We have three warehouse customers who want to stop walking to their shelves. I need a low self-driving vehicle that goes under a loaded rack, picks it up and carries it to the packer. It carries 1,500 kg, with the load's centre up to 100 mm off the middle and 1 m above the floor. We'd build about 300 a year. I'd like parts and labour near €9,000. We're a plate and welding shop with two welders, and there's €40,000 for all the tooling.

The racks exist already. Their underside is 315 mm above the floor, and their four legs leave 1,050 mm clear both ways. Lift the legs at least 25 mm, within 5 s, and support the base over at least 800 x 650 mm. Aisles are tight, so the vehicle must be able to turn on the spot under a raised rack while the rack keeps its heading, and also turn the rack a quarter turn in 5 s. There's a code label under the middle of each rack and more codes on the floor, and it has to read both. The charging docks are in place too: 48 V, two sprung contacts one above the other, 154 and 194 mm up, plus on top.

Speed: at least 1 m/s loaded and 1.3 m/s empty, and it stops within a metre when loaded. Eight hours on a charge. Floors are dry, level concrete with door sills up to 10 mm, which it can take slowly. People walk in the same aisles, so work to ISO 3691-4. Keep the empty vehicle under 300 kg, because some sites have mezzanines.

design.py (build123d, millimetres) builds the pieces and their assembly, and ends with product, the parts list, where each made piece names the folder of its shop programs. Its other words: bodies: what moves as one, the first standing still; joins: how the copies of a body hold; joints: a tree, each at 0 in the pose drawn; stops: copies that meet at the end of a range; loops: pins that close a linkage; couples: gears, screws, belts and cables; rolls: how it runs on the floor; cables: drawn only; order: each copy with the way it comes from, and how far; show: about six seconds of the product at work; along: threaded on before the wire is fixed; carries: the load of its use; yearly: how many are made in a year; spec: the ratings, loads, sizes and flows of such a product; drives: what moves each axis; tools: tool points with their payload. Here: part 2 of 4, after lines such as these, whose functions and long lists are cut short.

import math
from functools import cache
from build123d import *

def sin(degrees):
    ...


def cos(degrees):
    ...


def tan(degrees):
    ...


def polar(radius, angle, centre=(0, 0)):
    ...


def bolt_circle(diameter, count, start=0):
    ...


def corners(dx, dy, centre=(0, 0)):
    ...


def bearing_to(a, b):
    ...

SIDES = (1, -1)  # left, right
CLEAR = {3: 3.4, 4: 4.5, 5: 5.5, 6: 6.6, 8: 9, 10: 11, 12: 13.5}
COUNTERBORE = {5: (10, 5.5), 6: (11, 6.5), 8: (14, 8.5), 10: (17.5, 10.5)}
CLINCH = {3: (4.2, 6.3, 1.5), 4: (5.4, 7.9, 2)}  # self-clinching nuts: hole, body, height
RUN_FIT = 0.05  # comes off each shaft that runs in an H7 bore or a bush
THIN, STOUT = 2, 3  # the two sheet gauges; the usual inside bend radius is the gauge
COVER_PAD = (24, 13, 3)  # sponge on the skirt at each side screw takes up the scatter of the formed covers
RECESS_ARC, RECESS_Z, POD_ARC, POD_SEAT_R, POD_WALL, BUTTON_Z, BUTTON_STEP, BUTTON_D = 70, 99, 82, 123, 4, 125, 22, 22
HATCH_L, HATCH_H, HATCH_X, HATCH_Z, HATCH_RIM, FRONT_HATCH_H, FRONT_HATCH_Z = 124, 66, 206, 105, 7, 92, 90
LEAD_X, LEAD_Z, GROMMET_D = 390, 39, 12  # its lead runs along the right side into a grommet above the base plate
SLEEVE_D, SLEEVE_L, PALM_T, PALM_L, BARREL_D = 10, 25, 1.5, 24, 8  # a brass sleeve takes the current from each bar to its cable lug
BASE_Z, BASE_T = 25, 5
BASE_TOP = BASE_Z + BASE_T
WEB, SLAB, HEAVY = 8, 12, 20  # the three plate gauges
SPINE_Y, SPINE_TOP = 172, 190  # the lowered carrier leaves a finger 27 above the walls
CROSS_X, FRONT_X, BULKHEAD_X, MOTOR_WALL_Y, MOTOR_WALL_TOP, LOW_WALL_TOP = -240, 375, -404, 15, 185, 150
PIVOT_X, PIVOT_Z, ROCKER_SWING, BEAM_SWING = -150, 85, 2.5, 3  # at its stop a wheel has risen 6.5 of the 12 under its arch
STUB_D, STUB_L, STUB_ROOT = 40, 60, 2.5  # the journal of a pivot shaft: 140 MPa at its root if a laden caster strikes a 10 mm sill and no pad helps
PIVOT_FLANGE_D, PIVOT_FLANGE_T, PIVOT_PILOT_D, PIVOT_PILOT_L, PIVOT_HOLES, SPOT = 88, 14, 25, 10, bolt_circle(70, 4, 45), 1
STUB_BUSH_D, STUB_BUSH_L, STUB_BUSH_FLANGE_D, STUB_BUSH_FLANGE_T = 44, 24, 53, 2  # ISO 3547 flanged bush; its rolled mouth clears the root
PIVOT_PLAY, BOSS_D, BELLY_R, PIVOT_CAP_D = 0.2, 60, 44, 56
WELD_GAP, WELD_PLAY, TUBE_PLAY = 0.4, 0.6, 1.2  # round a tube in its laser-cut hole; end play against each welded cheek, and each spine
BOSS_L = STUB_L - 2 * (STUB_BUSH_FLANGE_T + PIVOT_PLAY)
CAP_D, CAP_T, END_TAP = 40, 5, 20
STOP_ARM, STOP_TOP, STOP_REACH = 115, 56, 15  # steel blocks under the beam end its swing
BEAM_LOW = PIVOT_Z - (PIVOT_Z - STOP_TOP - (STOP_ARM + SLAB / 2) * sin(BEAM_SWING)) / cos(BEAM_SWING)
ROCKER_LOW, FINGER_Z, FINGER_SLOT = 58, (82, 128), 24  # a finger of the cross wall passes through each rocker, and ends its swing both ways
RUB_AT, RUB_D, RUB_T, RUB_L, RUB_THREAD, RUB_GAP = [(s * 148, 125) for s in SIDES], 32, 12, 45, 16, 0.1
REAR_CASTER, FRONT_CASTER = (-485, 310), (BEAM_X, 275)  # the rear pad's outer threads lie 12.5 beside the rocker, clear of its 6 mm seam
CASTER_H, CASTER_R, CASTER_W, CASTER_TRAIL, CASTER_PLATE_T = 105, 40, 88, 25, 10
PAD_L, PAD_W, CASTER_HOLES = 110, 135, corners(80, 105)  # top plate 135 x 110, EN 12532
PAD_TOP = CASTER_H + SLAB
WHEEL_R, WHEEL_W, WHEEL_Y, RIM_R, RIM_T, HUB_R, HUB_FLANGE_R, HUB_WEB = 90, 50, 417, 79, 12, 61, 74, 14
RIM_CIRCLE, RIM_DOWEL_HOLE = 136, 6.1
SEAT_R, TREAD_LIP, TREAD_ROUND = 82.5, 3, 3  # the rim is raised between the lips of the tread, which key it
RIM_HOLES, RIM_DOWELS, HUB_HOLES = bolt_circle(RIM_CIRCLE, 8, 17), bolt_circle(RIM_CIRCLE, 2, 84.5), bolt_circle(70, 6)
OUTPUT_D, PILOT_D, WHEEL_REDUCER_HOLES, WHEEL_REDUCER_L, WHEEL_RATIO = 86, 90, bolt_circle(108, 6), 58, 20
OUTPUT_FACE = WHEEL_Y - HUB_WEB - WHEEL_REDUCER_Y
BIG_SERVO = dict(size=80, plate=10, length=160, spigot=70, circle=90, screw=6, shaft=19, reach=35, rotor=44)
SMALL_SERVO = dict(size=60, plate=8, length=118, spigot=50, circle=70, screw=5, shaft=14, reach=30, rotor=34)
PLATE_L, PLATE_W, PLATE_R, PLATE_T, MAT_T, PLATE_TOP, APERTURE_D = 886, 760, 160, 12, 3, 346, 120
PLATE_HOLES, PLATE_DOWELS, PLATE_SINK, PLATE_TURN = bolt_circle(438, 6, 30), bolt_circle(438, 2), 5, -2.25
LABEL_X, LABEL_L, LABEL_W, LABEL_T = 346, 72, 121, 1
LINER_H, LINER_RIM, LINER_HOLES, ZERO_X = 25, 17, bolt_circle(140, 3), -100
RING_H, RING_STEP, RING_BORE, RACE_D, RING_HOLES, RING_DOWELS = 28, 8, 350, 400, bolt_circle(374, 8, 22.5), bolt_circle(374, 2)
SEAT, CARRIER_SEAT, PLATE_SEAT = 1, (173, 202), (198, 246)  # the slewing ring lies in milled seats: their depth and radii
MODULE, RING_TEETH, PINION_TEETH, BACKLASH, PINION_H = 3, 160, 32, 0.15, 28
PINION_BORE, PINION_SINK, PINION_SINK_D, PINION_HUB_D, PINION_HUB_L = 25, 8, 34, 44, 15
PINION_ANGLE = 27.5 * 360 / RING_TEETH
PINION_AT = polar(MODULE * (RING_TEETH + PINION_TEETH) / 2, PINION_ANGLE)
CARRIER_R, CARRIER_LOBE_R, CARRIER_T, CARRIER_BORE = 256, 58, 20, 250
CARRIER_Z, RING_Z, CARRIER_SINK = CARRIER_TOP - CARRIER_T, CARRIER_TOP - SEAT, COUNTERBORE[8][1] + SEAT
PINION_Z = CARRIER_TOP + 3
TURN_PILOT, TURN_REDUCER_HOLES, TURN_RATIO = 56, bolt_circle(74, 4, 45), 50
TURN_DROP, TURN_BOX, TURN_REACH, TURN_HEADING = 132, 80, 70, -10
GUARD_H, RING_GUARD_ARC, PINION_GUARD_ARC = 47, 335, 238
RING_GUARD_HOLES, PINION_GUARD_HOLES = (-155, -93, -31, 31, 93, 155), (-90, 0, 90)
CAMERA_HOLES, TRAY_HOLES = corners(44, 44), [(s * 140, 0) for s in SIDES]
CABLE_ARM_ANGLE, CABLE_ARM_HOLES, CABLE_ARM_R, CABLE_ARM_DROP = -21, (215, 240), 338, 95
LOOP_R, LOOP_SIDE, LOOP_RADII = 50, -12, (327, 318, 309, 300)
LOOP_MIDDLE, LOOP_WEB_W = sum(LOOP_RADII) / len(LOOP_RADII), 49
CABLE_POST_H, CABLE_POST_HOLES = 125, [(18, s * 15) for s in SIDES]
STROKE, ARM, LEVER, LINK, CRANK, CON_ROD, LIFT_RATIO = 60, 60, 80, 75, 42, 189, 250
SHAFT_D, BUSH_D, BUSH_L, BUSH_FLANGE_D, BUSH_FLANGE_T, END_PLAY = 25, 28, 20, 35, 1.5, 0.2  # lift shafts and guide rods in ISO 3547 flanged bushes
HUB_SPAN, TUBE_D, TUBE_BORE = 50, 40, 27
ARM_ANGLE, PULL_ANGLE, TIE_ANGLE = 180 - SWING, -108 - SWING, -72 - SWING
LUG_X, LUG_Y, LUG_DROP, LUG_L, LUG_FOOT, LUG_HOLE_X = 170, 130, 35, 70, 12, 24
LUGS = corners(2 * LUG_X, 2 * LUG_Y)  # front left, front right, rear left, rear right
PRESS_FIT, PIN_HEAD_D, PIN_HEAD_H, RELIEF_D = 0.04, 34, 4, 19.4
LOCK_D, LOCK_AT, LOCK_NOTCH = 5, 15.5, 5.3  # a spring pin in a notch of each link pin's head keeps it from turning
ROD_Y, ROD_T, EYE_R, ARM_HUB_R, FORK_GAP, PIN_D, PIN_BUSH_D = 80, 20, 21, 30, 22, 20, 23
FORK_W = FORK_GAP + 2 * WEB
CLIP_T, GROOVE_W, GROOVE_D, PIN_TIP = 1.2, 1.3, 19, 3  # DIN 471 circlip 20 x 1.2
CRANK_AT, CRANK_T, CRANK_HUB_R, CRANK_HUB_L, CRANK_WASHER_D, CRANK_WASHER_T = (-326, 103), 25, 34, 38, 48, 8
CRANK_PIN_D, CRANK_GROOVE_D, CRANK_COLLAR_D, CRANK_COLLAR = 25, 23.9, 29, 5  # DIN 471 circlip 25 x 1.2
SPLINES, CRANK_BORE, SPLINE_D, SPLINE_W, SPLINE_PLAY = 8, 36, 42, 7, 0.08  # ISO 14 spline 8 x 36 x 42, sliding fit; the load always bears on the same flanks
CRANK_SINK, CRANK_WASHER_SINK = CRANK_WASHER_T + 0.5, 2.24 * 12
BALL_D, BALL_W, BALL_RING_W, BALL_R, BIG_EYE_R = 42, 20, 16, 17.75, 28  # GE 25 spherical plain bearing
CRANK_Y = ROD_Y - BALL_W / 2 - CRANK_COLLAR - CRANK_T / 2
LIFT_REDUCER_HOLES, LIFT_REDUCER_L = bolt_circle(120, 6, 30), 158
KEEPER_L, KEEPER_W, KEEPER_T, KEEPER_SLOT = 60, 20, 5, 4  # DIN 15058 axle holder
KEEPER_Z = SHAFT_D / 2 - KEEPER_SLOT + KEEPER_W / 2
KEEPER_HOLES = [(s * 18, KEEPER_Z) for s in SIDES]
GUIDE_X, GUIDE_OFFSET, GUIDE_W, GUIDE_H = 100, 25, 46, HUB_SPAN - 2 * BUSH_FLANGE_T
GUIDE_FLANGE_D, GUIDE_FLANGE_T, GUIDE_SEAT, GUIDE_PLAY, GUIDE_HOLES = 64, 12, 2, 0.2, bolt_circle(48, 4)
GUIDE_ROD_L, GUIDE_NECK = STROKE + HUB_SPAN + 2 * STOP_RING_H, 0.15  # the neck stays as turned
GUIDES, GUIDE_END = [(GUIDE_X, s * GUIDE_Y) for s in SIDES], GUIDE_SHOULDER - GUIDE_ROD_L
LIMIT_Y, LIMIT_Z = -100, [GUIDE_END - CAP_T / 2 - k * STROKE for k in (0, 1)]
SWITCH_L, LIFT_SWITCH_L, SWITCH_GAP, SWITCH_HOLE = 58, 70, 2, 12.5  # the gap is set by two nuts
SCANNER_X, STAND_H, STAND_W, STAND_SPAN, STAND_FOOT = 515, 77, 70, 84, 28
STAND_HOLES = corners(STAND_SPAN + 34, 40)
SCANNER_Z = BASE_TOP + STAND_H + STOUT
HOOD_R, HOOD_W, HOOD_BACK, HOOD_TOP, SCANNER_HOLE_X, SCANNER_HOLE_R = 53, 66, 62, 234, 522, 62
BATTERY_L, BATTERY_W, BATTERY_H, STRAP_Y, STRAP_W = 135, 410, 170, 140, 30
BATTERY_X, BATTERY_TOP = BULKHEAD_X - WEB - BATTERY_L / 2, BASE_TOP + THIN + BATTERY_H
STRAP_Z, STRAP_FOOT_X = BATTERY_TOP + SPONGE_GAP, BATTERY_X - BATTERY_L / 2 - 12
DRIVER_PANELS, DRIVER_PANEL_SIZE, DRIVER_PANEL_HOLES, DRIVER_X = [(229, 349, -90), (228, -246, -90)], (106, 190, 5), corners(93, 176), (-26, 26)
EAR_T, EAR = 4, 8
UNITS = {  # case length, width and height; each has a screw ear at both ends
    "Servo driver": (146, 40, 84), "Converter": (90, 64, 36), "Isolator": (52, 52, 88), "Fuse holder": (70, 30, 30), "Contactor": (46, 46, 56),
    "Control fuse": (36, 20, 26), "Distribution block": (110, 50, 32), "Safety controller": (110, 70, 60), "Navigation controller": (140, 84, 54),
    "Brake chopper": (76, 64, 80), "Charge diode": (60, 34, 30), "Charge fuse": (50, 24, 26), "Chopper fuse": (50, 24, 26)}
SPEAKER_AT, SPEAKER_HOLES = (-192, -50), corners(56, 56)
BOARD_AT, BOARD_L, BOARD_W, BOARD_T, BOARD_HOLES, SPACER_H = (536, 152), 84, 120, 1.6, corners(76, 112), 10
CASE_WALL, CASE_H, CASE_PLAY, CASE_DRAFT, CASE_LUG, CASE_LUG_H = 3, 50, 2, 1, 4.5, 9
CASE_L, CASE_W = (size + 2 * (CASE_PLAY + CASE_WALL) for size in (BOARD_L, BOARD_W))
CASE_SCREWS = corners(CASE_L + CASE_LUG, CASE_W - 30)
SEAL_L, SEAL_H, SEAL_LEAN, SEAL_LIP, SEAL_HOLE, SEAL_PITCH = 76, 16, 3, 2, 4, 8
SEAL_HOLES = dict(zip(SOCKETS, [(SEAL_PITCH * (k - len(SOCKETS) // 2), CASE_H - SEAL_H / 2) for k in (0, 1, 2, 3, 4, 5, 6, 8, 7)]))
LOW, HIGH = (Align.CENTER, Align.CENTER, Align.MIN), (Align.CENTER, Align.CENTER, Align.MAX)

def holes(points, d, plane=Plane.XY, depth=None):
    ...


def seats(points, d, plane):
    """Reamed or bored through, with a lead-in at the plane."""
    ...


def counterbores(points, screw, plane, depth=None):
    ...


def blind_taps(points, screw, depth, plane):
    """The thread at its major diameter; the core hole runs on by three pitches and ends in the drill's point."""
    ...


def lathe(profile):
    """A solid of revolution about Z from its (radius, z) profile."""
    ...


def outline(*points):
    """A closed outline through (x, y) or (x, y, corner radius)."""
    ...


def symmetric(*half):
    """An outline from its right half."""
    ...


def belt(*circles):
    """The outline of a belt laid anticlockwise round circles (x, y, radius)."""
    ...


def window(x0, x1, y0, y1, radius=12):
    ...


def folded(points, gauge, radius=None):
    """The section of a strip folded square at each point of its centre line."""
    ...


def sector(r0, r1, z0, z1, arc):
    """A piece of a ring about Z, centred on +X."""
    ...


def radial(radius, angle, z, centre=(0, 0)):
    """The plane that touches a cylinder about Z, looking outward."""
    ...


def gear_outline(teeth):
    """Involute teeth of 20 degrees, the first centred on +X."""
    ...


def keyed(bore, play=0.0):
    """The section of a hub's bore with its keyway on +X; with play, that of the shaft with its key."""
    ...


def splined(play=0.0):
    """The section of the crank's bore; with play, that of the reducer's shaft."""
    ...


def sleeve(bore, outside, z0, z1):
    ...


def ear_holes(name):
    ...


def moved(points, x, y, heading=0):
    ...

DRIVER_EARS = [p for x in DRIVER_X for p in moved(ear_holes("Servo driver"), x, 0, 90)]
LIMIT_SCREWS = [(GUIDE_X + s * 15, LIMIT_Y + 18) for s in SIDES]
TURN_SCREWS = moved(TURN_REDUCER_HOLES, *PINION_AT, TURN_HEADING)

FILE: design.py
def case_block():
    """The outside of the board's case, with an ear for each screw of the lid."""
    with BuildPart() as part:
        with BuildSketch(Plane.XY.offset(CASE_H)):
            RectangleRounded(CASE_L, CASE_W, CASE_PLAY + CASE_WALL)
        extrude(amount=-CASE_H, taper=CASE_DRAFT)
        with Locations(*[(x, y, CASE_H) for x, y in CASE_SCREWS]):
            Cone(CASE_LUG - CASE_LUG_H * tan(CASE_DRAFT), CASE_LUG, CASE_LUG_H, align=HIGH)
    return part.part


def make_board_case():
    """The board's four spacers hold it down."""
    with BuildPart() as part:
        add(case_block())
        with BuildSketch(Plane.XY.offset(CASE_H)):
            RectangleRounded(CASE_L - 2 * CASE_WALL, CASE_W - 2 * CASE_WALL, CASE_PLAY)
        extrude(amount=CASE_WALL - CASE_H, taper=CASE_DRAFT, mode=Mode.SUBTRACT)
        fillet(part.edges().filter_by_position(Axis.Z, CASE_WALL - 0.1, CASE_WALL + 0.1), 1)
        with BuildSketch(Plane.XZ):
            add(symmetric((SEAL_L / 2 - SEAL_H * tan(SEAL_LEAN), CASE_H - SEAL_H), (SEAL_L / 2, CASE_H)))
        extrude(amount=CASE_W, mode=Mode.SUBTRACT)
        holes(BOARD_HOLES, CLEAR[3])
        holes(CASE_SCREWS, 2.3)
        Cone(6, 5, 0.5, align=LOW, mode=Mode.SUBTRACT)  # the stub of the gate lies in this dimple
    return part.part


def make_board_lid():
    with BuildPart() as part:
        with BuildSketch():
            RectangleRounded(CASE_L, CASE_W, CASE_PLAY + CASE_WALL)
            with Locations(*CASE_SCREWS):
                Circle(CASE_LUG)
        extrude(amount=THIN)
        holes(CASE_SCREWS, CLEAR[3])
    return part.part


def make_battery_tray():
    y = BATTERY_W / 2 + 1 + THIN + THIN / 2
    with BuildPart() as part:
        extrude(Plane.YZ * folded([(-y, 40), (-y, THIN / 2), (y, THIN / 2), (y, 40)], THIN), BATTERY_L / 2 - 8, both=True)
    return part.part


def make_battery_strap():
    back, top, front = -BATTERY_L / 2 - THIN / 2, STRAP_Z - BASE_TOP + THIN / 2, BATTERY_L / 2 + WEB / 2
    with BuildPart() as part:
        extrude(Plane.XZ * folded([(back - 18, THIN / 2), (back, THIN / 2), (back, top), (front + 8, top)], THIN), STRAP_W / 2, both=True)
        holes([(STRAP_FOOT_X - BATTERY_X, 0), (front, 0)], CLEAR[5])
    return part.part


def make_driver_panel():
    with BuildPart() as part:
        with BuildSketch():
            RectangleRounded(*DRIVER_PANEL_SIZE[:2], 5)
        extrude(amount=DRIVER_PANEL_SIZE[2])
        holes(DRIVER_PANEL_HOLES, CLEAR[4])
        holes(DRIVER_EARS, 4)
    return part.part


def make_sensor_stand():
    """A hat section: the scanner stands on one, the floor camera hangs under the other."""
    x, top = (STAND_SPAN - STOUT) / 2, STAND_H - STOUT / 2
    foot = STAND_SPAN / 2 + STAND_FOOT
    with BuildPart() as part:
        extrude(Plane.XZ * folded([(-foot, STOUT / 2), (-x, STOUT / 2), (-x, top), (x, top), (x, STOUT / 2), (foot, STOUT / 2)], STOUT), STAND_W / 2, both=True)
        holes(CAMERA_HOLES, CLEAR[4])
        holes(STAND_HOLES, CLEAR[5])
    return part.part


def make_scanner_guard():
    """Of S355, so that it bears a hand; that steel takes the wider bends."""
    back, top = STOUT / 2 - HOOD_BACK, HOOD_TOP - SCANNER_Z
    with BuildPart() as part:
        extrude(Plane.XZ * folded([(35, -STOUT / 2), (back, -STOUT / 2), (back, top - STOUT / 2), (0, top - STOUT / 2)], STOUT, 2 * STOUT), HOOD_W / 2, both=True)
        with Locations((0, 0, top)):
            Cylinder(HOOD_R, STOUT, align=HIGH)
        holes(CAMERA_HOLES, CLEAR[4], depth=2 * STOUT)
    return part.part


def make_limit_bracket():
    with BuildPart() as part:
        extrude(Plane.YZ * folded([(28, STOUT / 2), (STOUT / 2, STOUT / 2), (STOUT / 2, LIMIT_Z[0] - BASE_TOP + 15)], STOUT), 24, both=True)
        holes([(0, z - BASE_TOP) for z in LIMIT_Z], SWITCH_HOLE, Plane.XZ)
        holes(moved(LIMIT_SCREWS, -GUIDE_X, -LIMIT_Y), CLEAR[5])
    return part.part


def make_cable_post():
    """The fixed leg of the carrier's cable loop is tied to it."""
    with BuildPart() as part:
        extrude(Plane.XZ * folded([(28, STOUT / 2), (STOUT / 2, STOUT / 2), (STOUT / 2, CABLE_POST_H)], STOUT), LOOP_WEB_W / 2, both=True)
        holes(corners(LOOP_WEB_W - 12, 16, (0, CABLE_POST_H - 16)), CLEAR[5], Plane.YZ)  # for two cable ties
        holes(CABLE_POST_HOLES, CLEAR[5])
    return part.part


# ---------------------------------------------------------------- suspension and wheels


def make_rocker():
    """Carries a drive unit ahead of its pivot and a caster behind it."""
    tail, heel, head_r = REAR_CASTER[0] - PAD_L / 2 + 12, REAR_CASTER[0] + PAD_L / 2 + 6, WHEEL_R - BASE_Z
    top, finger_x = WHEEL_R + head_r, CROSS_X - WEB / 2
    travel = (PIVOT_X - CROSS_X + WEB) * sin(ROCKER_SWING)
    stops = [PIVOT_Z + (z - PIVOT_Z) * cos(ROCKER_SWING) - s * travel for z, s in zip(FINGER_Z, SIDES)]
    with BuildPart() as part:
        with BuildSketch() as sketch:
            add(outline((0, ROCKER_LOW), (0, top), (REAR_CASTER[0] + 20, top, 60), (tail, PAD_TOP + 14, 6), (tail, PAD_TOP),
                        (heel, PAD_TOP, 12), (finger_x - 50, ROCKER_LOW, 60)))
            with Locations((0, WHEEL_R)):
                Circle(head_r)
            with Locations((PIVOT_X, PIVOT_Z)):
                Circle(BELLY_R)
            fillet([v for v in sketch.vertices() if abs(v.Y - ROCKER_LOW) < 0.01 and v.X > finger_x], 10)
            window(finger_x - FINGER_SLOT / 2, finger_x + FINGER_SLOT / 2, *stops, 4)
            add(belt((-305, 109, 24), (-365, 122, 11)), mode=Mode.SUBTRACT)
        extrude(amount=HEAVY / 2, both=True)
        holes([(PIVOT_X, PIVOT_Z)], BOSS_D + WELD_GAP)
        holes([(0, WHEEL_R)], PILOT_D)
        holes(moved(WHEEL_REDUCER_HOLES, 0, WHEEL_R), CLEAR[8])
    return part.part


def make_cross_beam():
    end, heel, top = FRONT_CASTER[1] + PAD_W / 2 - 12, FRONT_CASTER[1] - PAD_W / 2 - 6, 148
    with BuildPart() as part:
        with BuildSketch() as sketch:
            add(symmetric((STOP_ARM + 30, BEAM_LOW, 15), (heel, PAD_TOP, 12), (end, PAD_TOP), (end, PAD_TOP + 14, 6), (FRONT_CASTER[1] - 40, top, 60)))
            with Locations((0, PIVOT_Z)):
                Circle(BELLY_R)
            fillet([v for v in sketch.vertices() if abs(v.Y - BEAM_LOW) < 0.01 and abs(v.X) < STOP_ARM], 10)
            for s in SIDES:
                window(s * 56, s * 126, 84, 126, 20)
        extrude(amount=HEAVY / 2, both=True)
        holes([(0, PIVOT_Z)], BOSS_D + WELD_GAP)
    return part.part


def make_caster_pad():
    with BuildPart() as part:
        with BuildSketch():
            RectangleRounded(PAD_L, PAD_W, 12)
        extrude(amount=SLAB)
        holes(CASTER_HOLES, 10)
    return part.part


def make_pivot_boss():
    r, b, z = BOSS_D / 2, STUB_BUSH_D / 2, BOSS_L / 2
    return lathe([(b, z - 1), (b + 1, z), (r - 0.5, z), (r, z - 0.5), (r, 0.5 - z), (r - 0.5, -z), (b + 1, -z), (b, 1 - z)])


def make_pivot_shaft():
    """Carries a rocker or the cross beam. The flange's seat is z = 0, and a pilot reaches back into the wall."""
    r, pilot, f, t, end = (STUB_D - RUN_FIT) / 2, (PIVOT_PILOT_D - RUN_FIT) / 2, PIVOT_FLANGE_D / 2, PIVOT_FLANGE_T, PIVOT_FLANGE_T + STUB_L
    with BuildPart() as part:
        with BuildSketch(Plane.XZ):
            add(outline((0, -PIVOT_PILOT_L), (pilot - 1, -PIVOT_PILOT_L), (pilot, 1 - PIVOT_PILOT_L), (pilot, -2), (pilot - 0.4, -2), (pilot - 0.4, 0), (f, 0), (f, t),
                        (r, t, STUB_ROOT), (r, end - 1), (r - 1, end), (0, end)))
        revolve(axis=Axis.Z)
        counterbores(PIVOT_HOLES, 8, Plane.XY.offset(t))
        blind_taps([(0, 0)], 10, END_TAP, Plane.XY.offset(end))
    return part.part


def shaft_cap(d):
    with BuildPart() as part:
        Cylinder(d / 2, CAP_T, align=LOW)
        Hole(CLEAR[10] / 2)
    return part.part


def make_pivot_cap():
    return shaft_cap(PIVOT_CAP_D)


def make_end_cap():
    return shaft_cap(CAP_D)


def make_wheel_hub():
    """The wheel's outer face is z = 0. The recess centres on the reducer's output flange."""
    r, b = HUB_R - RUN_FIT / 2, OUTPUT_D / 2
    with BuildPart() as part:
        add(lathe([(0, 0), (r - 1, 0), (r, -1), (r, -RIM_T), (HUB_FLANGE_R, -RIM_T), (HUB_FLANGE_R, -2 * RIM_T), (b + 1, -2 * RIM_T), (b, 1 - 2 * RIM_T), (b, -HUB_WEB), (0, -HUB_WEB)]))
        counterbores(HUB_HOLES, 6, Plane.XY)
        holes(RIM_HOLES + RIM_DOWELS, 6)
    return part.part


def tread_seat():
    return [(RIM_R, 0), (RIM_R, -TREAD_LIP), (SEAT_R, -TREAD_LIP), (SEAT_R, TREAD_LIP - WHEEL_W), (RIM_R, TREAD_LIP - WHEEL_W), (RIM_R, -WHEEL_W)]


def make_wheel_rim():
    inside = HUB_FLANGE_R + 0.5
    with BuildPart() as part:
        add(lathe([(HUB_R + 1, 0), *tread_seat(), (inside, -WHEEL_W), (inside, -RIM_T), (HUB_R + 1, -RIM_T), (HUB_R, 1 - RIM_T), (HUB_R, -1)]))
        counterbores(RIM_HOLES, 6, Plane.XY)
        holes(RIM_DOWELS, RIM_DOWEL_HOLE)
        holes(RIM_DOWELS, COUNTERBORE[6][0], depth=3)
    return part.part


def make_tyre():
    """The tread is turned true from the rim's bore."""
    with BuildPart() as part:
        with BuildSketch(Plane.XZ):
            add(outline((WHEEL_R, -WHEEL_W, TREAD_ROUND), (WHEEL_R, 0, TREAD_ROUND), *tread_seat()))
        revolve(axis=Axis.Z)
    return part.part


# ---------------------------------------------------------------- lift


def make_torque_tube():
    r, b, z = TUBE_D / 2, BUSH_D / 2, SPINE_Y - BUSH_FLANGE_T - TUBE_PLAY
    half = [(TUBE_BORE / 2, z - BUSH_L - 2), (b, z - BUSH_L - 2), (b, z - 1), (b + 1, z), (r, z)]
    return lathe(half + [(x, -y) for x, y in half[::-1]])


def make_lift_shaft():
    """Runs through both spines and a torque tube; the axle holder lies in the slot near its end."""
    r, face = (SHAFT_D - RUN_FIT) / 2, SPINE_Y + WEB
    start, end = -face - 3, face + KEEPER_T + 7
    with BuildPart() as part:
        add(lathe([(0, start), (r - 1, start), (r, start + 1), (r, end - 1), (r - 1, end), (0, end)]))
        with Locations((0, KEEPER_Z, face + KEEPER_T / 2)):
            Box(KEEPER_L, KEEPER_W + 0.2, KEEPER_T + 0.2, mode=Mode.SUBTRACT)
    return part.part


def locks(pins):
    """Where the spring pins stand, on the way from each pin to the hub."""
    return [polar(math.hypot(*p) - LOCK_AT, bearing_to((0, 0), p)) for p in pins]


def bell_crank_plate(*pins):
    with BuildPart() as part:
        extrude(belt((0, 0, ARM_HUB_R), *[(*p, EYE_R - 1) for p in pins]), WEB / 2, both=True)
        holes([(0, 0)], TUBE_D + WELD_GAP)
        seats(pins, PIN_D, Plane.XY.offset(WEB / 2))
        holes(locks(pins), LOCK_D)
    return part.part


def make_lift_arm():
    return bell_crank_plate((ARM, 0))


def make_front_lever():
    return bell_crank_plate((LEVER, 0))


def make_rear_lever():
    return bell_crank_plate(polar(LEVER, PULL_ANGLE - TIE_ANGLE), (LEVER, 0))


def rod(length, waist, thickness, first_r=EYE_R, first_bore=PIN_BUSH_D):
    with BuildPart() as part:
        with BuildSketch() as sketch:
            Circle(first_r)
            with Locations((length, 0)):
                Circle(EYE_R)
            Rectangle(length, waist, align=(Align.MIN, Align.CENTER))
            fillet([v for v in sketch.vertices() if abs(abs(v.Y) - waist / 2) < 0.01], 20)
        extrude(amount=thickness / 2, both=True)
        seats([(0, 0)], first_bore, Plane.XY.offset(thickness / 2))
        seats([(length, 0)], PIN_BUSH_D, Plane.XY.offset(thickness / 2))
    return part.part


def make_lift_link():
    return rod(LINK, 32, ROD_T)


def make_tie_rod():
    return rod(2 * LUG_X, 20, ROD_T)


def make_connecting_rod():
    return rod(CON_ROD, 22, ROD_T, BIG_EYE_R, BALL_D - PRESS_FIT)


LINK_GRIP, CRANK_GRIP = FORK_W + WELD_PLAY, BALL_W + END_PLAY  # from a pin's shoulder to its circlip


def clip_end(d, groove, z):
    """The profile of a pin's circlip groove and tip, from z downward."""
    r, end = (d - RUN_FIT) / 2, z - GROOVE_W - PIN_TIP
    return [(r, z), (groove / 2, z), (groove / 2, z - GROOVE_W), (r, z - GROOVE_W), (r, end + 1), (r - 1, end), (0, end)]


def make_link_pin():
    """Pushed in by hand; the notch in its head keeps it still, so that only the bush turns on it."""
    head = PIN_HEAD_D / 2
    with BuildPart() as part:
        add(lathe([(0, PIN_HEAD_H), (head - 0.5, PIN_HEAD_H), (head, PIN_HEAD_H - 0.5), (head, 0), (RELIEF_D / 2, 0), (RELIEF_D / 2, -GROOVE_W),
                   ((PIN_D - RUN_FIT) / 2, -GROOVE_W), *clip_end(PIN_D, GROOVE_D, -LINK_GRIP)]))
        with BuildSketch(), Locations((LOCK_AT - LOCK_NOTCH / 2, 0)):
            RectangleRounded(head, LOCK_NOTCH, 2, align=(Align.MIN, Align.CENTER))
        extrude(amount=PIN_HEAD_H, mode=Mode.SUBTRACT)
    return part.part


def make_crank():
    """One piece with its pin. At 600 N m the splines bear 80 MPa; the washer that clamps it lies sunk, so that the rod passes over it."""
    face, back = -CRANK_T / 2, CRANK_HUB_L - CRANK_T / 2
    shoulder = face - CRANK_COLLAR
    pin = lathe([(0, face), (CRANK_COLLAR_D / 2, face), (CRANK_COLLAR_D / 2, shoulder), ((CRANK_PIN_D - RUN_FIT) / 2, shoulder), *clip_end(CRANK_PIN_D, CRANK_GROOVE_D, shoulder - CRANK_GRIP)])
    with BuildPart() as part:
        extrude(belt((0, 0, CRANK_HUB_R), (0, CRANK, EYE_R + 1)), CRANK_T / 2, both=True)
        with BuildSketch(Plane.XY.offset(CRANK_T / 2).rotated((0, 0, 90))):
            Circle(CRANK_HUB_R)
        extrude(amount=CRANK_HUB_L - CRANK_T)
        with Locations((0, CRANK)):
            add(pin)
        extrude(splined(), CRANK_HUB_L, both=True, mode=Mode.SUBTRACT)
        seats([(0, 0)], CRANK_BORE, Plane.XY.offset(back))
        holes([(0, 0)], CRANK_WASHER_D + 2, Plane((0, 0, face), z_dir=(0, 0, -1)), CRANK_SINK)
    return part.part


def make_crank_washer():
    with BuildPart() as part:
        Cylinder(CRANK_WASHER_D / 2, CRANK_WASHER_T, align=HIGH)
        CounterSinkHole(CLEAR[12] / 2, CRANK_WASHER_SINK / 2, counter_sink_angle=90)
    return part.part


def make_clevis():
    """Hangs under the carrier, whose underside is z = 0."""
    x, lobe = LUG_L / 2, EYE_R - 1
    with BuildPart() as part:
        with BuildSketch(Plane.XZ) as sketch:
            Rectangle(LUG_L, LUG_FOOT, align=(Align.CENTER, Align.MAX))
            with Locations((0, -LUG_DROP)):
                Circle(lobe)
            slant = bearing_to((0, -LUG_DROP), (x, -LUG_FOOT)) - math.degrees(math.acos(lobe / math.hypot(x, LUG_DROP - LUG_FOOT)))
            add(symmetric(polar(lobe, slant, (0, -LUG_DROP)), (x, -LUG_FOOT)))
        extrude(amount=FORK_W / 2, both=True)
        with Locations((0, 0, -LUG_FOOT)):
            Box(2 * LUG_L, FORK_GAP, 2 * LUG_DROP, align=HIGH, mode=Mode.SUBTRACT)
        seats([(0, -LUG_DROP)], PIN_D, Plane.XZ.offset(FORK_W / 2))
        holes([(0, LOCK_AT - LUG_DROP)], LOCK_D, Plane.XZ.offset(FORK_W / 2), WEB + 1)
        holes([(s * LUG_HOLE_X, 0) for s in SIDES], 8)
    return part.part

def make_guide_block():
    """Welded to a spine; both blocks are then bored in one set-up."""
    with BuildPart() as part:
        extrude(symmetric((GUIDE_W / 2, GUIDE_OFFSET), (GUIDE_W / 2, -21, 12)), GUIDE_H / 2, both=True)
        for s in SIDES:
            seats([(0, 0)], BUSH_D, Plane((0, 0, s * GUIDE_H / 2), z_dir=(0, 0, s)))
    return part.part


def make_guide_rod():
    """Takes the load's pushes and the turntable's torque, so it is one piece with its flange; the flange's underside is z = 0."""
    r, f = (SHAFT_D - RUN_FIT) / 2, GUIDE_FLANGE_D / 2
    with BuildPart() as part:
        with BuildSketch(Plane.XZ):
            add(outline((0, GUIDE_FLANGE_T), (f - 0.5, GUIDE_FLANGE_T), (f, GUIDE_FLANGE_T - 0.5), (f, 0), (r + GUIDE_NECK, 0, 0.8), (r + GUIDE_NECK, -3), (r, -3),
                        (r, 1 - GUIDE_ROD_L), (r - 1, -GUIDE_ROD_L), (0, -GUIDE_ROD_L)))
        revolve(axis=Axis.Z)
        holes(GUIDE_HOLES, 8)
        blind_taps([(0, 0)], 10, END_TAP, Plane((0, 0, -GUIDE_ROD_L), z_dir=(0, 0, -1)))
    return part.part


# ---------------------------------------------------------------- carrier and turntable

CLEVIS_SCREWS = [(x + s * LUG_HOLE_X, y) for x, y in LUGS for s in SIDES]
GUIDE_SCREWS = [p for guide in GUIDES for p in moved(GUIDE_HOLES, *guide)]
CABLE_ARM_SCREWS = [polar(r, CABLE_ARM_ANGLE) for r in CABLE_ARM_HOLES]


def guard_seats(z, extra=0):
    return ([radial(CARRIER_R + extra, PINION_ANGLE + 180 + a, z) for a in RING_GUARD_HOLES]
            + [radial(CARRIER_LOBE_R + extra, PINION_ANGLE + a, z, PINION_AT) for a in PINION_GUARD_HOLES])


@cache
def make_carrier():
    top = Plane.XY.offset(CARRIER_T)
    with BuildPart() as part:
        with BuildSketch() as sketch:
            Circle(CARRIER_R)
            with Locations(PINION_AT):
                Circle(CARRIER_LOBE_R)
            fillet([v for v in sketch.vertices() if abs(math.hypot(v.X, v.Y) - CARRIER_R) < 0.01 and math.dist((v.X, v.Y), PINION_AT) < CARRIER_LOBE_R + 1], 6.5)
            Circle(CARRIER_BORE / 2, mode=Mode.SUBTRACT)
        extrude(amount=CARRIER_T)
        holes([PINION_AT], TURN_PILOT)
        counterbores(TURN_SCREWS, 6, top)
        counterbores(CLEVIS_SCREWS + GUIDE_SCREWS, 8, top, CARRIER_SINK)
        add(sleeve(*[2 * r for r in CARRIER_SEAT], CARRIER_T - SEAT, CARRIER_T), mode=Mode.SUBTRACT)
        holes(GUIDES, GUIDE_FLANGE_D + GUIDE_PLAY, Plane.XY, GUIDE_SEAT)
        holes(RING_HOLES, 8)
        seats(RING_DOWELS, 8, top.offset(-SEAT))
        holes(TRAY_HOLES + CABLE_ARM_SCREWS, 5)
        for seat in guard_seats(CARRIER_T / 2):
            blind_taps([(0, 0)], 4, 8, seat)
    return part.part


def guard(radius, arc, angles):
    """An open hoop of strip, which springs over the carrier's rim."""
    with BuildPart() as part:
        add(sector(radius, radius + THIN, 1, 1 + GUARD_H, arc))
        for angle in angles:
            holes([(0, 0)], CLEAR[4], radial(radius, angle, CARRIER_T / 2), 2 * THIN)
    return part.part


def make_ring_guard():
    return guard(CARRIER_R, RING_GUARD_ARC, RING_GUARD_HOLES)


def make_pinion_guard():
    return guard(CARRIER_LOBE_R, PINION_GUARD_ARC, PINION_GUARD_HOLES)


def make_camera_tray():
    with BuildPart() as part:
        with BuildSketch():
            RectangleRounded(CARRIER_BORE + 54, 64, 10)
        extrude(amount=-STOUT)
        holes(TRAY_HOLES, CLEAR[5])
        holes(CAMERA_HOLES, CLEAR[4])
        holes([(ZERO_X, 0)], SWITCH_HOLE)
    return part.part


def make_cable_arm():
    """The carrier's cables are tied under it and down its web, from which they hang in their loop."""
    side, half = LOOP_SIDE - 3 - STOUT / 2, LOOP_WEB_W / 2
    edge = side + 1.5 * STOUT
    with BuildPart() as part:
        extrude(outline((CABLE_ARM_HOLES[0] - 14, edge, 4), (CABLE_ARM_R, edge), (CABLE_ARM_R, 14, 10), (CABLE_ARM_HOLES[0] - 14, 14, 10)), STOUT, dir=(0, 0, -1))
        extrude(Plane.YZ.offset(CABLE_ARM_R) * folded([(0, -STOUT / 2), (side, -STOUT / 2), (side, -CABLE_ARM_DROP)], STOUT), 2 * half, dir=(-1, 0, 0))
        holes([(r, 0) for r in CABLE_ARM_HOLES], CLEAR[5])
        holes([(CABLE_ARM_R - half - 50, 0)], CLEAR[5])  # for a cable tie, and two more on the web
        holes(corners(LOOP_WEB_W - 12, 16, (CABLE_ARM_R - half, 16 - CABLE_ARM_DROP)), CLEAR[5], Plane.XZ)
    return part.part


@cache
def make_pinion():
    """Its hub reaches down into the carrier, for a long key close to the reducer's bearing."""
    with BuildPart() as part:
        extrude(gear_outline(PINION_TEETH), PINION_H, dir=(0, 0, 1))
        Cylinder(PINION_HUB_D / 2, PINION_HUB_L, align=HIGH)
        extrude(keyed(PINION_BORE), PINION_H, both=True, mode=Mode.SUBTRACT)
        seats([(0, 0)], PINION_BORE, -Plane.XY.offset(-PINION_HUB_L))
        holes([(0, 0)], PINION_SINK_D, Plane.XY.offset(PINION_H), PINION_SINK)
    return part.part


def make_load_plate():
    with BuildPart() as part:
        with BuildSketch():
            RectangleRounded(PLATE_L, PLATE_W, PLATE_R)
        extrude(amount=PLATE_T)
        holes([(0, 0)], APERTURE_D)
        add(sleeve(*[2 * r for r in PLATE_SEAT], 0, SEAT), mode=Mode.SUBTRACT)
        counterbores(PLATE_HOLES, 10, Plane.XY.offset(PLATE_T), PLATE_SINK)
        seats(PLATE_DOWELS, 8, -Plane.XY.offset(SEAT))
        holes(LINER_HOLES, 4)
        holes([(ZERO_X, 0)], 8)  # takes the steel screw that the zero switch sees
    return part.part


def make_plate_mat():
    with BuildPart() as part:
        with BuildSketch():
            RectangleRounded(PLATE_L - 3, PLATE_W - 3, PLATE_R - 1.5)
            window(LABEL_X - LABEL_L / 2, LABEL_X + LABEL_L / 2, -LABEL_W / 2, LABEL_W / 2, 2)
        extrude(amount=MAT_T)
        holes([(0, 0)], APERTURE_D + 1)
        holes(PLATE_HOLES, COUNTERBORE[10][0])
        holes(PLATE_DOWELS, 8)  # a punch reaches the dowels
    return part.part


def make_rating_plate():
    with BuildPart() as part:
        with BuildSketch():
            RectangleRounded(LABEL_L - 2, LABEL_W - 2, 2)
        extrude(amount=LABEL_T)
    return part.part


def make_aperture_liner():
    r = APERTURE_D / 2
    with BuildPart() as part:
        add(lathe([(r, 0), (r + LINER_RIM, 0), (r + LINER_RIM, -STOUT), (r + STOUT, -STOUT), (r + STOUT, -LINER_H), (r, -LINER_H)]))
        holes(LINER_HOLES, CLEAR[4])
    return part.part


def make_io_board():
    with BuildPart() as part:
        with BuildSketch():
            Rectangle(BOARD_L, BOARD_W)
        extrude(amount=BOARD_T)
        holes(BOARD_HOLES, 3.2)
    return part.part


# ---------------------------------------------------------------- bought parts, to their catalogue sizes

CAP_HEADS = {3: (5.5, 2.5), 4: (7, 3), 5: (8.5, 4), 6: (10, 5), 8: (13, 6), 10: (16, 8)}  # head, key
BUTTON_HEADS = {3: (5.7, 1.65, 2), 4: (7.6, 2.2, 2.5), 5: (9.5, 2.75, 3), 10: (17.5, 5.5, 6)}  # head, height, key


def screw(head, d, length, top, key, sink):
    with BuildPart() as part:
        add(lathe([(0, top), *head, (d / 2, 0.5 - length), (d / 2 - 0.5, -length), (0, -length)]))
        with BuildSketch(Plane.XY.offset(top)):
            RegularPolygon(key / 2, 6, major_radius=False)
        extrude(amount=-sink, mode=Mode.SUBTRACT)
    return part.part


@cache
def cap_screw(d, length):
    r, key = CAP_HEADS[d][0] / 2, CAP_HEADS[d][1]
    return screw([(0.9 * r, d), (r, 0.9 * d), (r, 0), (d / 2, 0)], d, length, d, key, 0.55 * d)


@cache
def button_screw(d, length):
    head, h, key = BUTTON_HEADS[d]
    return screw([(0.22 * head, h), (0.36 * head, 0.7 * h), (0.45 * head, 0.4 * h), (head / 2, 0.15 * h), (head / 2, 0), (d / 2, 0)], d, length, h, key, 0.6 * h)


def sunk_screw(d, length):
    return screw([(1.12 * d, 0), (d / 2, -0.62 * d)], d, length, 0, 2 * d / 3, 0.4 * d)


def low_screw(d, length):
    r, h = CAP_HEADS[d][0] / 2, 0.6 * d
    return screw([(0.9 * r, h), (r, 0.9 * h), (r, 0), (d / 2, 0)], d, length, h, 0.7 * d, 0.45 * d)


def tapping_screw(d, head, height):
    return lathe([(0, height), (head / 3, height), (head / 2, 0.6 * height), (head / 2, 0), (d / 2, 0), (d / 2, 0.8 * d - 9.5), (0.1 * d, -9.5), (0, -9.5)])


def nut(thread, flats, height):
    with BuildPart() as part:
        with BuildSketch():
            RegularPolygon(flats / 2, 6, major_radius=False)
        extrude(amount=height)
        Hole(thread / 2)
    return part.part


def lock_nut(thread, flats, height, overall):
    return nut(thread, flats, height) + sleeve(thread, 0.9 * flats, height, overall)


def clinch_nut(thread):
    shank, body, height = CLINCH[thread]
    return lathe([(thread / 2, -0.9), (shank / 2, -0.9), (shank / 2, 0), (body / 2, 0), (body / 2, height), (thread / 2, height)])


def spring_pin(d, length):
    r = (d + PRESS_FIT) / 2
    with BuildPart() as part:
        add(lathe([(0.3 * d, 0), (r - 0.4, 0), (r, 1), (r, length - 1), (r - 0.4, length), (0.3 * d, length)]))
        Box(d, 0.4, length, align=(Align.MIN, Align.CENTER, Align.MIN), mode=Mode.SUBTRACT)
    return part.part


BARREL_Z = BARREL_D / 2 + 0.2


def cable_lug():
    """Its palm lies on z = 0, and its barrel looks along +X."""
    with BuildPart() as part:
        extrude(belt((0, 0, 6), (PALM_L / 2, 0, 3)), PALM_T)
        with Locations(Plane.YZ.offset(PALM_L) * Pos(0, BARREL_Z)):
            Cylinder(BARREL_D / 2, PALM_L - 10, align=HIGH)
        holes([(0, 0)], 6.4)
    return part.part


def flanged_bush():
    r, back, f = SHAFT_D / 2, (BUSH_D + PRESS_FIT) / 2, BUSH_FLANGE_D / 2
    return lathe([(r, BUSH_FLANGE_T), (f, BUSH_FLANGE_T), (f, 0), (back, 0), (back, 1 - BUSH_L), (back - 0.4, -BUSH_L), (r, -BUSH_L)])


def pivot_bush():
    r, back, f, t = STUB_D / 2, (STUB_BUSH_D + PRESS_FIT) / 2, STUB_BUSH_FLANGE_D / 2, STUB_BUSH_FLANGE_T
    with BuildPart() as part:
        with BuildSketch(Plane.XZ):
            add(outline((r, t, t + 1), (f, t), (f, 0), (back, 0), (back, 1 - STUB_BUSH_L), (back - 0.4, -STUB_BUSH_L), (r, -STUB_BUSH_L)))
        revolve(axis=Axis.Z)
    return part.part


def rubbing_pad():
    """Its face is z = 0, and its stem points to -Z."""
    r, stem, end = RUB_D / 2, RUB_THREAD / 2, -RUB_T - RUB_L
    with BuildPart() as part:
        add(lathe([(0, 0), (r - 1, 0), (r, -1), (r, -RUB_T), (stem, -RUB_T), (stem, end + 1), (stem - 1, end), (0, end)]))
        with BuildSketch(Plane.XY.offset(end)):
            RegularPolygon(stem / 2, 6, major_radius=False)
        extrude(amount=stem, mode=Mode.SUBTRACT)
    return part.part


def circlip(groove):
    with BuildPart() as part:
        with BuildSketch():
            with Locations((-0.5, 0)):
                Circle(groove / 2 + 2.1)
            with Locations(*[polar(groove / 2 + 2, s * math.degrees(8 / (groove + 4))) for s in SIDES]):
                Circle(2.2)
                Circle(1, mode=Mode.SUBTRACT)
            Circle(groove / 2, mode=Mode.SUBTRACT)
            Rectangle(groove, 3, align=(Align.MIN, Align.CENTER), mode=Mode.SUBTRACT)
        extrude(amount=CLIP_T)
    return part.part


def ball_seat(radius):
    with BuildPart() as part:
        Sphere(radius)
        Box(BALL_D, BALL_D, BALL_W, mode=Mode.INTERSECT)
    return part.part


def bearing_ball():
    return ball_seat(BALL_R) - Cylinder(CRANK_PIN_D / 2, 2 * BALL_W)


def bearing_race():
    return Cylinder(BALL_D / 2, BALL_RING_W) - ball_seat(BALL_R + 0.03)


def axle_holder():
    with BuildPart() as part:
        with Locations((0, KEEPER_Z)):
            Box(KEEPER_L, KEEPER_W, KEEPER_T, align=LOW)
        holes(KEEPER_HOLES, CLEAR[8])
    return part.part


def cover_pad():
    with BuildPart() as part:
        Box(*COVER_PAD, align=LOW)
        Hole(3)
    return part.part


def tie_mount():
    with BuildPart() as part:
        Box(19, 19, 1.5, align=LOW)
        Box(9, 9, 4, align=LOW)
        with Locations((0, 0, 1.5)):
            Box(19, 4, 1.5, align=LOW, mode=Mode.SUBTRACT)
    return part.part


def grommet():
    r, lip = GROMMET_D / 2, GROMMET_D / 2 + 0.8
    return lathe([(4, -2), (lip, -2), (lip, 0), (r, 0), (r, THIN), (lip, THIN), (lip, THIN + 2), (4, THIN + 2)])


def lead_seal():
    """Drawn in the board case's coordinates; its lips straddle the wall, and the lid shuts it."""
    with BuildPart() as part:
        with Locations((0, (CASE_WALL - CASE_W) / 2, CASE_H)):
            Box(SEAL_L + 2 * SEAL_LIP, CASE_WALL + 2 * SEAL_LIP, SEAL_H + SEAL_LIP, align=HIGH)
        add(make_board_case(), mode=Mode.SUBTRACT)
        holes(SEAL_HOLES.values(), SEAL_HOLE, Plane.XZ.offset(CASE_W / 2))
    return part.part


def servo_stator(size, plate, length, spigot, circle, screw, shaft, reach, rotor):
    """The flange's face is z = 0. Behind the winding sit the brake and the encoder; power and encoder plugs look along +Y."""
    fixings, stack = bolt_circle(circle, 4, 45), 0.72 * length
    with BuildPart() as part:
        with BuildSketch():
            RectangleRounded(size, size, 6)
        extrude(amount=-plate)
        with BuildSketch(Plane.XY.offset(-plate)):
            RectangleRounded(size, size, 6)
            with Locations(*bolt_circle(circle + 10, 4, 45)):
                Circle(screw + 6, mode=Mode.SUBTRACT)
        extrude(amount=plate - stack)
        add(lathe([(0, 3), (spigot / 2, 3), (spigot / 2, -stack), (size / 2 - 3, -stack), (size / 2 - 3, 4 - length), (size / 2 - 7, -length), (0, -length)]))
        with Locations((0, size / 2 - 4, 16 - stack), (0, size / 2 - 4, 18 - length)):
            Box(22, 16, 20, align=(Align.CENTER, Align.MIN, Align.CENTER))
        add(rotor_shape(shaft, reach, rotor, length, 0.1, 1), mode=Mode.SUBTRACT)
        holes(fixings, CLEAR[screw])
    return part.part


def rotor_shape(shaft, reach, rotor, length, play=0.0, air_gap=0.0):
    r, core, front, back = (shaft + play) / 2, (rotor + air_gap) / 2, play - 0.14 * length, -0.56 * length - play
    return lathe([(0, reach), (r - 1, reach), (r, reach - 1), (r, front), (core, front), (core, back), (r, back), (r, -0.9 * length - play), (0, -0.9 * length - play)])


def servo_rotor(servo):
    with BuildPart() as part:
        add(rotor_shape(servo["shaft"], servo["reach"], servo["rotor"], servo["length"]))
        extrude(Pos(0, 0, 6) * keyed(servo["shaft"], 0.02), servo["reach"] - 8)
    return part.part


INPUT_R, INPUT_L, SUN_R, SUN_L = 17, 40, 7, 10


def input_shape(length, play=0.0):
    """The input hub with the sun gear's shaft; the motor's face is z = -length."""
    r, z = INPUT_R + play, 4 - length
    shoulder = z + INPUT_L - 6 + play
    return lathe([(0, z - 20 * play), (r - 2, z - 20 * play), (r - 2, z + 3 - play), (r, z + 3 - play), (r, shoulder), (SUN_R + play, shoulder), (SUN_R + play, z + INPUT_L + SUN_L), (0, z + INPUT_L + SUN_L)])


def reducer_input(servo, length):
    with BuildPart() as part:
        add(input_shape(length))
        extrude(Pos(0, 0, -length) * keyed(servo["shaft"]), servo["reach"] + 0.2, mode=Mode.SUBTRACT)
    return part.part


def planet_carrier(radius, length, top, journal, play=0.0):
    """The output's hidden end: the planet carrier round the sun gear, and the journal in its bearings."""
    z = 4 - length + INPUT_L - 3
    sun = [(0, z - play)] if play else [(0, z + SUN_L + 3.5), (SUN_R + 0.2, z + SUN_L + 3.5), (SUN_R + 0.2, z)]
    return lathe([*sun, (radius + play, z - play), (radius + play, -4 + play), (journal + play, -4 + play), (journal + play, top), (0, top)])


def reducer_housing(profile, servo, length, carrier, fixings, thread, depth):
    """The mounting face is z = 0 and the output looks along +Z; a square adapter takes the motor."""
    back = Plane((0, 0, -length), z_dir=(0, 0, -1))
    with BuildPart() as part:
        add(lathe([(0, profile[0][1]), *profile, (profile[-1][0], 16 - length), (0, 16 - length)]))
        with BuildSketch(back):
            RectangleRounded(servo["size"], servo["size"], 6)
        extrude(amount=-16)
        holes([(0, 0)], servo["spigot"] + 0.05, back, 3.5)
        add(input_shape(length, 0.05), mode=Mode.SUBTRACT)
        add(carrier, mode=Mode.SUBTRACT)
        holes(bolt_circle(servo["circle"], 4, 45), servo["screw"], back, 14)
        holes(fixings, thread, depth=depth)
    return part.part


def wheel_reducer():
    nose, r = OUTPUT_FACE - 12.5, (PILOT_D - RUN_FIT) / 2
    profile = [(r - 1, nose), (r, nose - 1), (r, 0), (62, 0), (62, -12), (45, -12)]
    return reducer_housing(profile, BIG_SERVO, WHEEL_REDUCER_L, planet_carrier(37, WHEEL_REDUCER_L, nose, 28, 0.05), WHEEL_REDUCER_HOLES, 8, 12)


def wheel_output():
    with BuildPart() as part:
        add(planet_carrier(37, WHEEL_REDUCER_L, OUTPUT_FACE, 28))
        with Locations((0, 0, OUTPUT_FACE)):
            Cylinder((OUTPUT_D - RUN_FIT) / 2, 12, align=HIGH)
        holes(HUB_HOLES, 6, Plane.XY.offset(OUTPUT_FACE), 12)
    return part.part


def lift_reducer():
    r = (PILOT_D - RUN_FIT) / 2
    profile = [(r - 1, 10), (r, 9), (r, 0), (69, 0), (71, -2), (71, -94), (65, -100), (45, -100)]
    return reducer_housing(profile, BIG_SERVO, LIFT_REDUCER_L, planet_carrier(30, LIFT_REDUCER_L, 10, 25, 0.05), LIFT_REDUCER_HOLES, 10, 18)


LIFT_SHOULDER = CRANK_Y + CRANK_T / 2 - CRANK_HUB_L - MOTOR_WALL_Y
LIFT_SHAFT_TOP = LIFT_SHOULDER + CRANK_HUB_L - CRANK_SINK - 0.5


def lift_output():
    with BuildPart() as part:
        add(planet_carrier(30, LIFT_REDUCER_L, LIFT_SHOULDER, 25))
        extrude(Pos(0, 0, LIFT_SHOULDER) * splined(SPLINE_PLAY), LIFT_SHAFT_TOP - LIFT_SHOULDER)
        holes([(0, 0)], 12, Plane.XY.offset(LIFT_SHAFT_TOP), 28)
    return part.part


TURN_INPUT = radial(0, 180, -TURN_DROP)  # in the turn reducer: Z looks from the motor into the bevel stage


def turn_train(top, play=0.0):
    """The output's hidden end: its journal, the planet carriers, and the shaft down to the bevel gears."""
    stages, end = TURN_BOX / 2 - TURN_DROP - play, -TURN_DROP - SUN_L - play
    return lathe([(0, end), (15 + play, end), (15 + play, stages), (28 + play, stages), (28 + play, play - 30), (17 + play, play - 30), (17 + play, top), (0, top)])


def turn_reducer():
    """The mounting face is z = 0 and the output looks along +Z; the motor's adapter looks along +X."""
    r, back = (TURN_PILOT - RUN_FIT) / 2, -TURN_INPUT.offset(-TURN_REACH)
    with BuildPart() as part:
        add(lathe([(0, 6), (r - 1, 6), (r, 5), (r, 0), (45, 0), (45, -16), (40, -21), (40, -TURN_DROP), (0, -TURN_DROP)]))
        with BuildSketch(Plane.XZ):
            with Locations((0, -TURN_DROP)):
                RectangleRounded(TURN_BOX + 2, TURN_BOX, 6)
        extrude(amount=TURN_BOX / 2 + 1, both=True)
        with BuildSketch(back):
            RectangleRounded(SMALL_SERVO["size"], SMALL_SERVO["size"], 6)
        extrude(amount=-TURN_REACH)
        holes([(0, 0)], SMALL_SERVO["spigot"] + 0.05, back, 3.5)
        add(TURN_INPUT * input_shape(TURN_REACH, 0.05), mode=Mode.SUBTRACT)
        add(turn_train(6, 0.05), mode=Mode.SUBTRACT)
        holes(bolt_circle(SMALL_SERVO["circle"], 4, 45), SMALL_SERVO["screw"], back, 14)
        holes(TURN_REDUCER_HOLES, 6, depth=15)
    return part.part


TURN_SHOULDER, TURN_SHAFT_TOP = PINION_Z - CARRIER_Z - PINION_HUB_L, PINION_Z - CARRIER_Z + PINION_H - PINION_SINK - 0.5


def turn_output():
    with BuildPart() as part:
        add(turn_train(TURN_SHOULDER))
        extrude(Pos(0, 0, TURN_SHOULDER) * keyed(PINION_BORE, 0.02), TURN_SHAFT_TOP - TURN_SHOULDER)
        holes([(0, 0)], 10, Plane.XY.offset(TURN_SHAFT_TOP), 22)
    return part.part


def race(play):
    """The line where the slewing ring's two rings meet; the balls run in its V."""
    r, z = RACE_D / 2 + play, (RING_H + RING_STEP) / 2
    return [(r, z - 6), (r + 6, z), (r, z + 6)]


def pin_holes(points):
    """Each ring is ordered with a hole and a slot for two pins: the second pin only clocks it."""
    with BuildSketch() as sketch:
        with Locations(points[0]):
            Circle(8.05 / 2)
        with Locations(points[1]):
            SlotOverall(10, 8.05)
    return sketch.sketch


def slewing_inner():
    with BuildPart() as part:
        add(lathe([(RING_BORE / 2, 0), (RACE_D / 2, 0), *race(0), (RACE_D / 2, RING_H), (RING_BORE / 2, RING_H)]))
        counterbores(RING_HOLES, 8, Plane.XY.offset(RING_H))
        extrude(pin_holes(RING_DOWELS), RING_H, mode=Mode.SUBTRACT)
    return part.part


@cache
def slewing_outer():
    with BuildPart() as part:
        extrude(Pos(0, 0, RING_STEP) * gear_outline(RING_TEETH), RING_H, dir=(0, 0, 1))
        add(lathe([(0, 0), (RACE_D / 2 + 0.1, 0), *race(0.1), (RACE_D / 2 + 0.1, 2 * RING_H), (0, 2 * RING_H)]), mode=Mode.SUBTRACT)
        holes(PLATE_HOLES, 10, Plane.XY.offset(RING_H + RING_STEP), 22)
        extrude(pin_holes(PLATE_DOWELS), RING_H + RING_STEP, mode=Mode.SUBTRACT)
    return part.part


def swivel(play=0.0):
    top = CASTER_H - 3 + play
    return lathe([(0, top), (26 + play, top), (26 + play, top - 4 - 2 * play), (20 + play, top - 4 - 2 * play), (20 + play, CASTER_H - 14), (0, CASTER_H - 14)])


def caster_plate():
    with BuildPart() as part:
        with BuildSketch(Plane.XY.offset(CASTER_H)):
            RectangleRounded(PAD_L, PAD_W, 14)
        extrude(amount=-CASTER_PLATE_T)
        add(swivel(0.05), mode=Mode.SUBTRACT)
        holes(CASTER_HOLES, CLEAR[10])
    return part.part


def caster_fork():
    """The wheels trail toward -X, one on each side of the leg."""
    with BuildPart() as part:
        add(swivel())
        add(lathe([(0, CASTER_H - 12), (40, CASTER_H - 12), (40, CASTER_H - 19), (36, CASTER_H - 22), (0, CASTER_H - 22)]))
        extrude(Plane.XZ * outline((32, CASTER_H - 20), (-34, CASTER_H - 20), (-CASTER_TRAIL - 17, CASTER_R - 18, 15), (12 - CASTER_TRAIL, CASTER_R - 18, 15)), 5, both=True)
        holes([(-CASTER_TRAIL, CASTER_R)], 16.1, Plane.XZ)
    return part.part


def caster_wheels():
    w = CASTER_W / 2
    half = [(8, 5.2), (16, 5.2), (16, 6), (CASTER_R - 2, 6), (CASTER_R, 8), (CASTER_R, w - 2), (CASTER_R - 2, w), (29, w), (28, w - 2), (0, w - 2)]
    return lathe([(r, -z) for r, z in half[::-1]] + half)


def cased_unit(name, plugs=(), fins=0):
    """A case on a foot with two screw ears; plugs are (x, y, length, width) on its top."""
    length, width, height = UNITS[name]
    with BuildPart() as part:
        with BuildSketch():
            RectangleRounded(length + 4 * EAR - 2, min(width, 30), 4)
        extrude(amount=EAR_T)
        with BuildSketch():
            RectangleRounded(length, width, 3)
        extrude(amount=height)
        for x, y, dx, dy in plugs:
            with Locations((x, y, height)):
                Box(dx, dy, PLUG_H, align=LOW)
        if fins:
            with Locations((0, width / 2, EAR_T + 4)), GridLocations((length - 16) / fins, 1, fins, 1):
                Box(4, 10, height, align=LOW, mode=Mode.SUBTRACT)
        holes(ear_holes(name), CLEAR[4])
    return part.part


PLUG_H = 8
PLUGS = {
    # supply, motor and brake, encoder, bus and safety signals, 24 V for the logic, 24 V for the brake
    "Servo driver": [(-58, -4, 24, 14), (-28, -4, 24, 14), (0, -4, 20, 12), (28, -4, 20, 12), (57, -6, 24, 10), (57, 8, 24, 10)],
    "Converter": [(-30, 0, 16, 56), (30, 0, 16, 56)], "Isolator": [(-14, 0, 16, 16), (14, 0, 16, 40)], "Fuse holder": [(-24, 0, 16, 24), (24, 0, 16, 24)],
    "Contactor": [(-13, 7, 16, 24), (13, 7, 16, 24), (0, -15, 24, 8)], "Distribution block": [(0, -13, 104, 16), (0, 13, 104, 16)], "Control fuse": [(-11, 0, 10, 14), (11, 0, 10, 14)],
    "Safety controller": [(0, -22, 102, 14), (0, 22, 102, 14), (0, 0, 102, 14)], "Navigation controller": [(0, -26, 120, 14), (0, 4, 120, 14)],
    "Brake chopper": [(-16, -8, 28, 14), (20, -8, 24, 10)], "Charge diode": [(-19, 0, 14, 28), (19, 0, 14, 16)],
    **dict.fromkeys(("Charge fuse", "Chopper fuse"), [(-16, 0, 12, 16), (16, 0, 12, 16)])}


def isolator():
    with BuildPart() as part:
        add(cased_unit("Isolator", PLUGS["Isolator"]))
        with Locations(Plane((0, UNITS["Isolator"][1] / 2, HATCH_Z - BASE_TOP - 4), x_dir=(1, 0, 0), z_dir=(0, 1, 0))):
            Cylinder(17, 6, align=LOW)
            Box(9, 34, 21, align=LOW)
    return part.part


def navigation_controller():
    with BuildPart() as part:
        add(cased_unit("Navigation controller", PLUGS["Navigation controller"], 12))
        with Locations(*[(s * 58, 26, UNITS["Navigation controller"][2]) for s in SIDES]):
            Cone(5, 3.5, 68, align=LOW)  # the radio's two antennas, under the plastic cover
    return part.part


BATTERY_POSTS = {"plus": (30, 90), "minus": (30, 40), "bus": (30, -60)}


def battery():
    with BuildPart() as part:
        with BuildSketch():
            RectangleRounded(BATTERY_L, BATTERY_W, 6)
        extrude(amount=BATTERY_H)
        chamfer(part.edges().group_by(Axis.Z)[-1], 2)
        with Locations(*[(*p, BATTERY_H) for p in BATTERY_POSTS.values()]):
            Box(26, 30, 20, align=LOW)
        with Locations(*[(0, s * BATTERY_W / 2, BATTERY_H - 40) for s in SIDES]):
            Box(90, 30, 26, mode=Mode.SUBTRACT)  # grips
    return part.part


def speaker():
    with BuildPart() as part:
        with BuildSketch():
            RectangleRounded(68, 68, 6)
        extrude(amount=EAR_T)
        add(lathe([(0, 0), (31, 0), (31, 6), (19, 18), (22, 18), (22, 30), (0, 30)]))
        add(lathe([(0, 0), (27, 0), (8, 12), (0, 9)]), mode=Mode.SUBTRACT)
        holes(SPEAKER_HOLES, CLEAR[4])
    return part.part


CAMERA_H = 28


def camera():
    """Stands on z = 0 and looks along +Z; its plug is on +X."""
    with BuildPart() as part:
        with BuildSketch():
            RectangleRounded(56, 56, 6)
        extrude(amount=CAMERA_H)
        add(lathe([(0, CAMERA_H), (24, CAMERA_H), (24, CAMERA_H + 4), (12, CAMERA_H + 4), (12, CAMERA_H + 13), (9, CAMERA_H + 13), (0, CAMERA_H + 10)]))
        with Locations(Plane.YZ.offset(28) * Pos(0, CAMERA_H / 2)):
            Cylinder(7, 12, align=LOW)
        holes(CAMERA_HOLES, 4, depth=8)
    return part.part


SCANNER_BASE, SCANNER_HEAD = 60, 114


def scanner_base():
    with BuildPart() as part:
        with BuildSketch():
            RectangleRounded(82, 82, 16)
        extrude(amount=SCANNER_BASE - 10)
        chamfer(part.edges().group_by(Axis.Z)[-1], 2)
        with BuildSketch():
            RectangleRounded(72, 72, 14)
        extrude(amount=SCANNER_BASE)
        chamfer(part.edges().group_by(Axis.Z)[-1], 2)
        with Locations(Plane.XZ.offset(41) * Pos(0, 18)):
            Cylinder(7, 12, align=LOW)
        holes(CAMERA_HOLES, 4, depth=9)
    return part.part


def scanner_window():
    return lathe([(0, SCANNER_BASE), (32, SCANNER_BASE), (35, SCANNER_HEAD - 6), (0, SCANNER_HEAD - 6)])


def scanner_cap():
    return lathe([(0, SCANNER_HEAD - 6), (37, SCANNER_HEAD - 6), (37, SCANNER_HEAD), (35, SCANNER_HEAD + 2), (0, SCANNER_HEAD + 2)])


def proximity_switch(length):
    """The sensing face is z = 0."""
    return lathe([(0, 0), (5, 0), (6, -1), (6, 6 - length), (4, -length), (0, -length)])


BUTTON_L, STOP_L = 36, 24


def panel_button(head, length):
    return lathe([*head, (BUTTON_D / 2, 0), (BUTTON_D / 2, -18), (10, -18), (10, -length), (0, -length)])


def push_button():
    return panel_button([(0, 3), (8, 3), (8.5, 2), (10, 3.5), (11.5, 3.5), (12.5, 2), (12.5, 0)], BUTTON_L)


def selector_switch():
    with BuildPart() as part:
        add(panel_button([(0, 3.5), (11.5, 3.5), (12.5, 2), (12.5, 0)], BUTTON_L))
        with BuildSketch(Plane.XY.rotated((0, 0, 45))):
            SlotOverall(20, 5)
        extrude(amount=11)
    return part.part
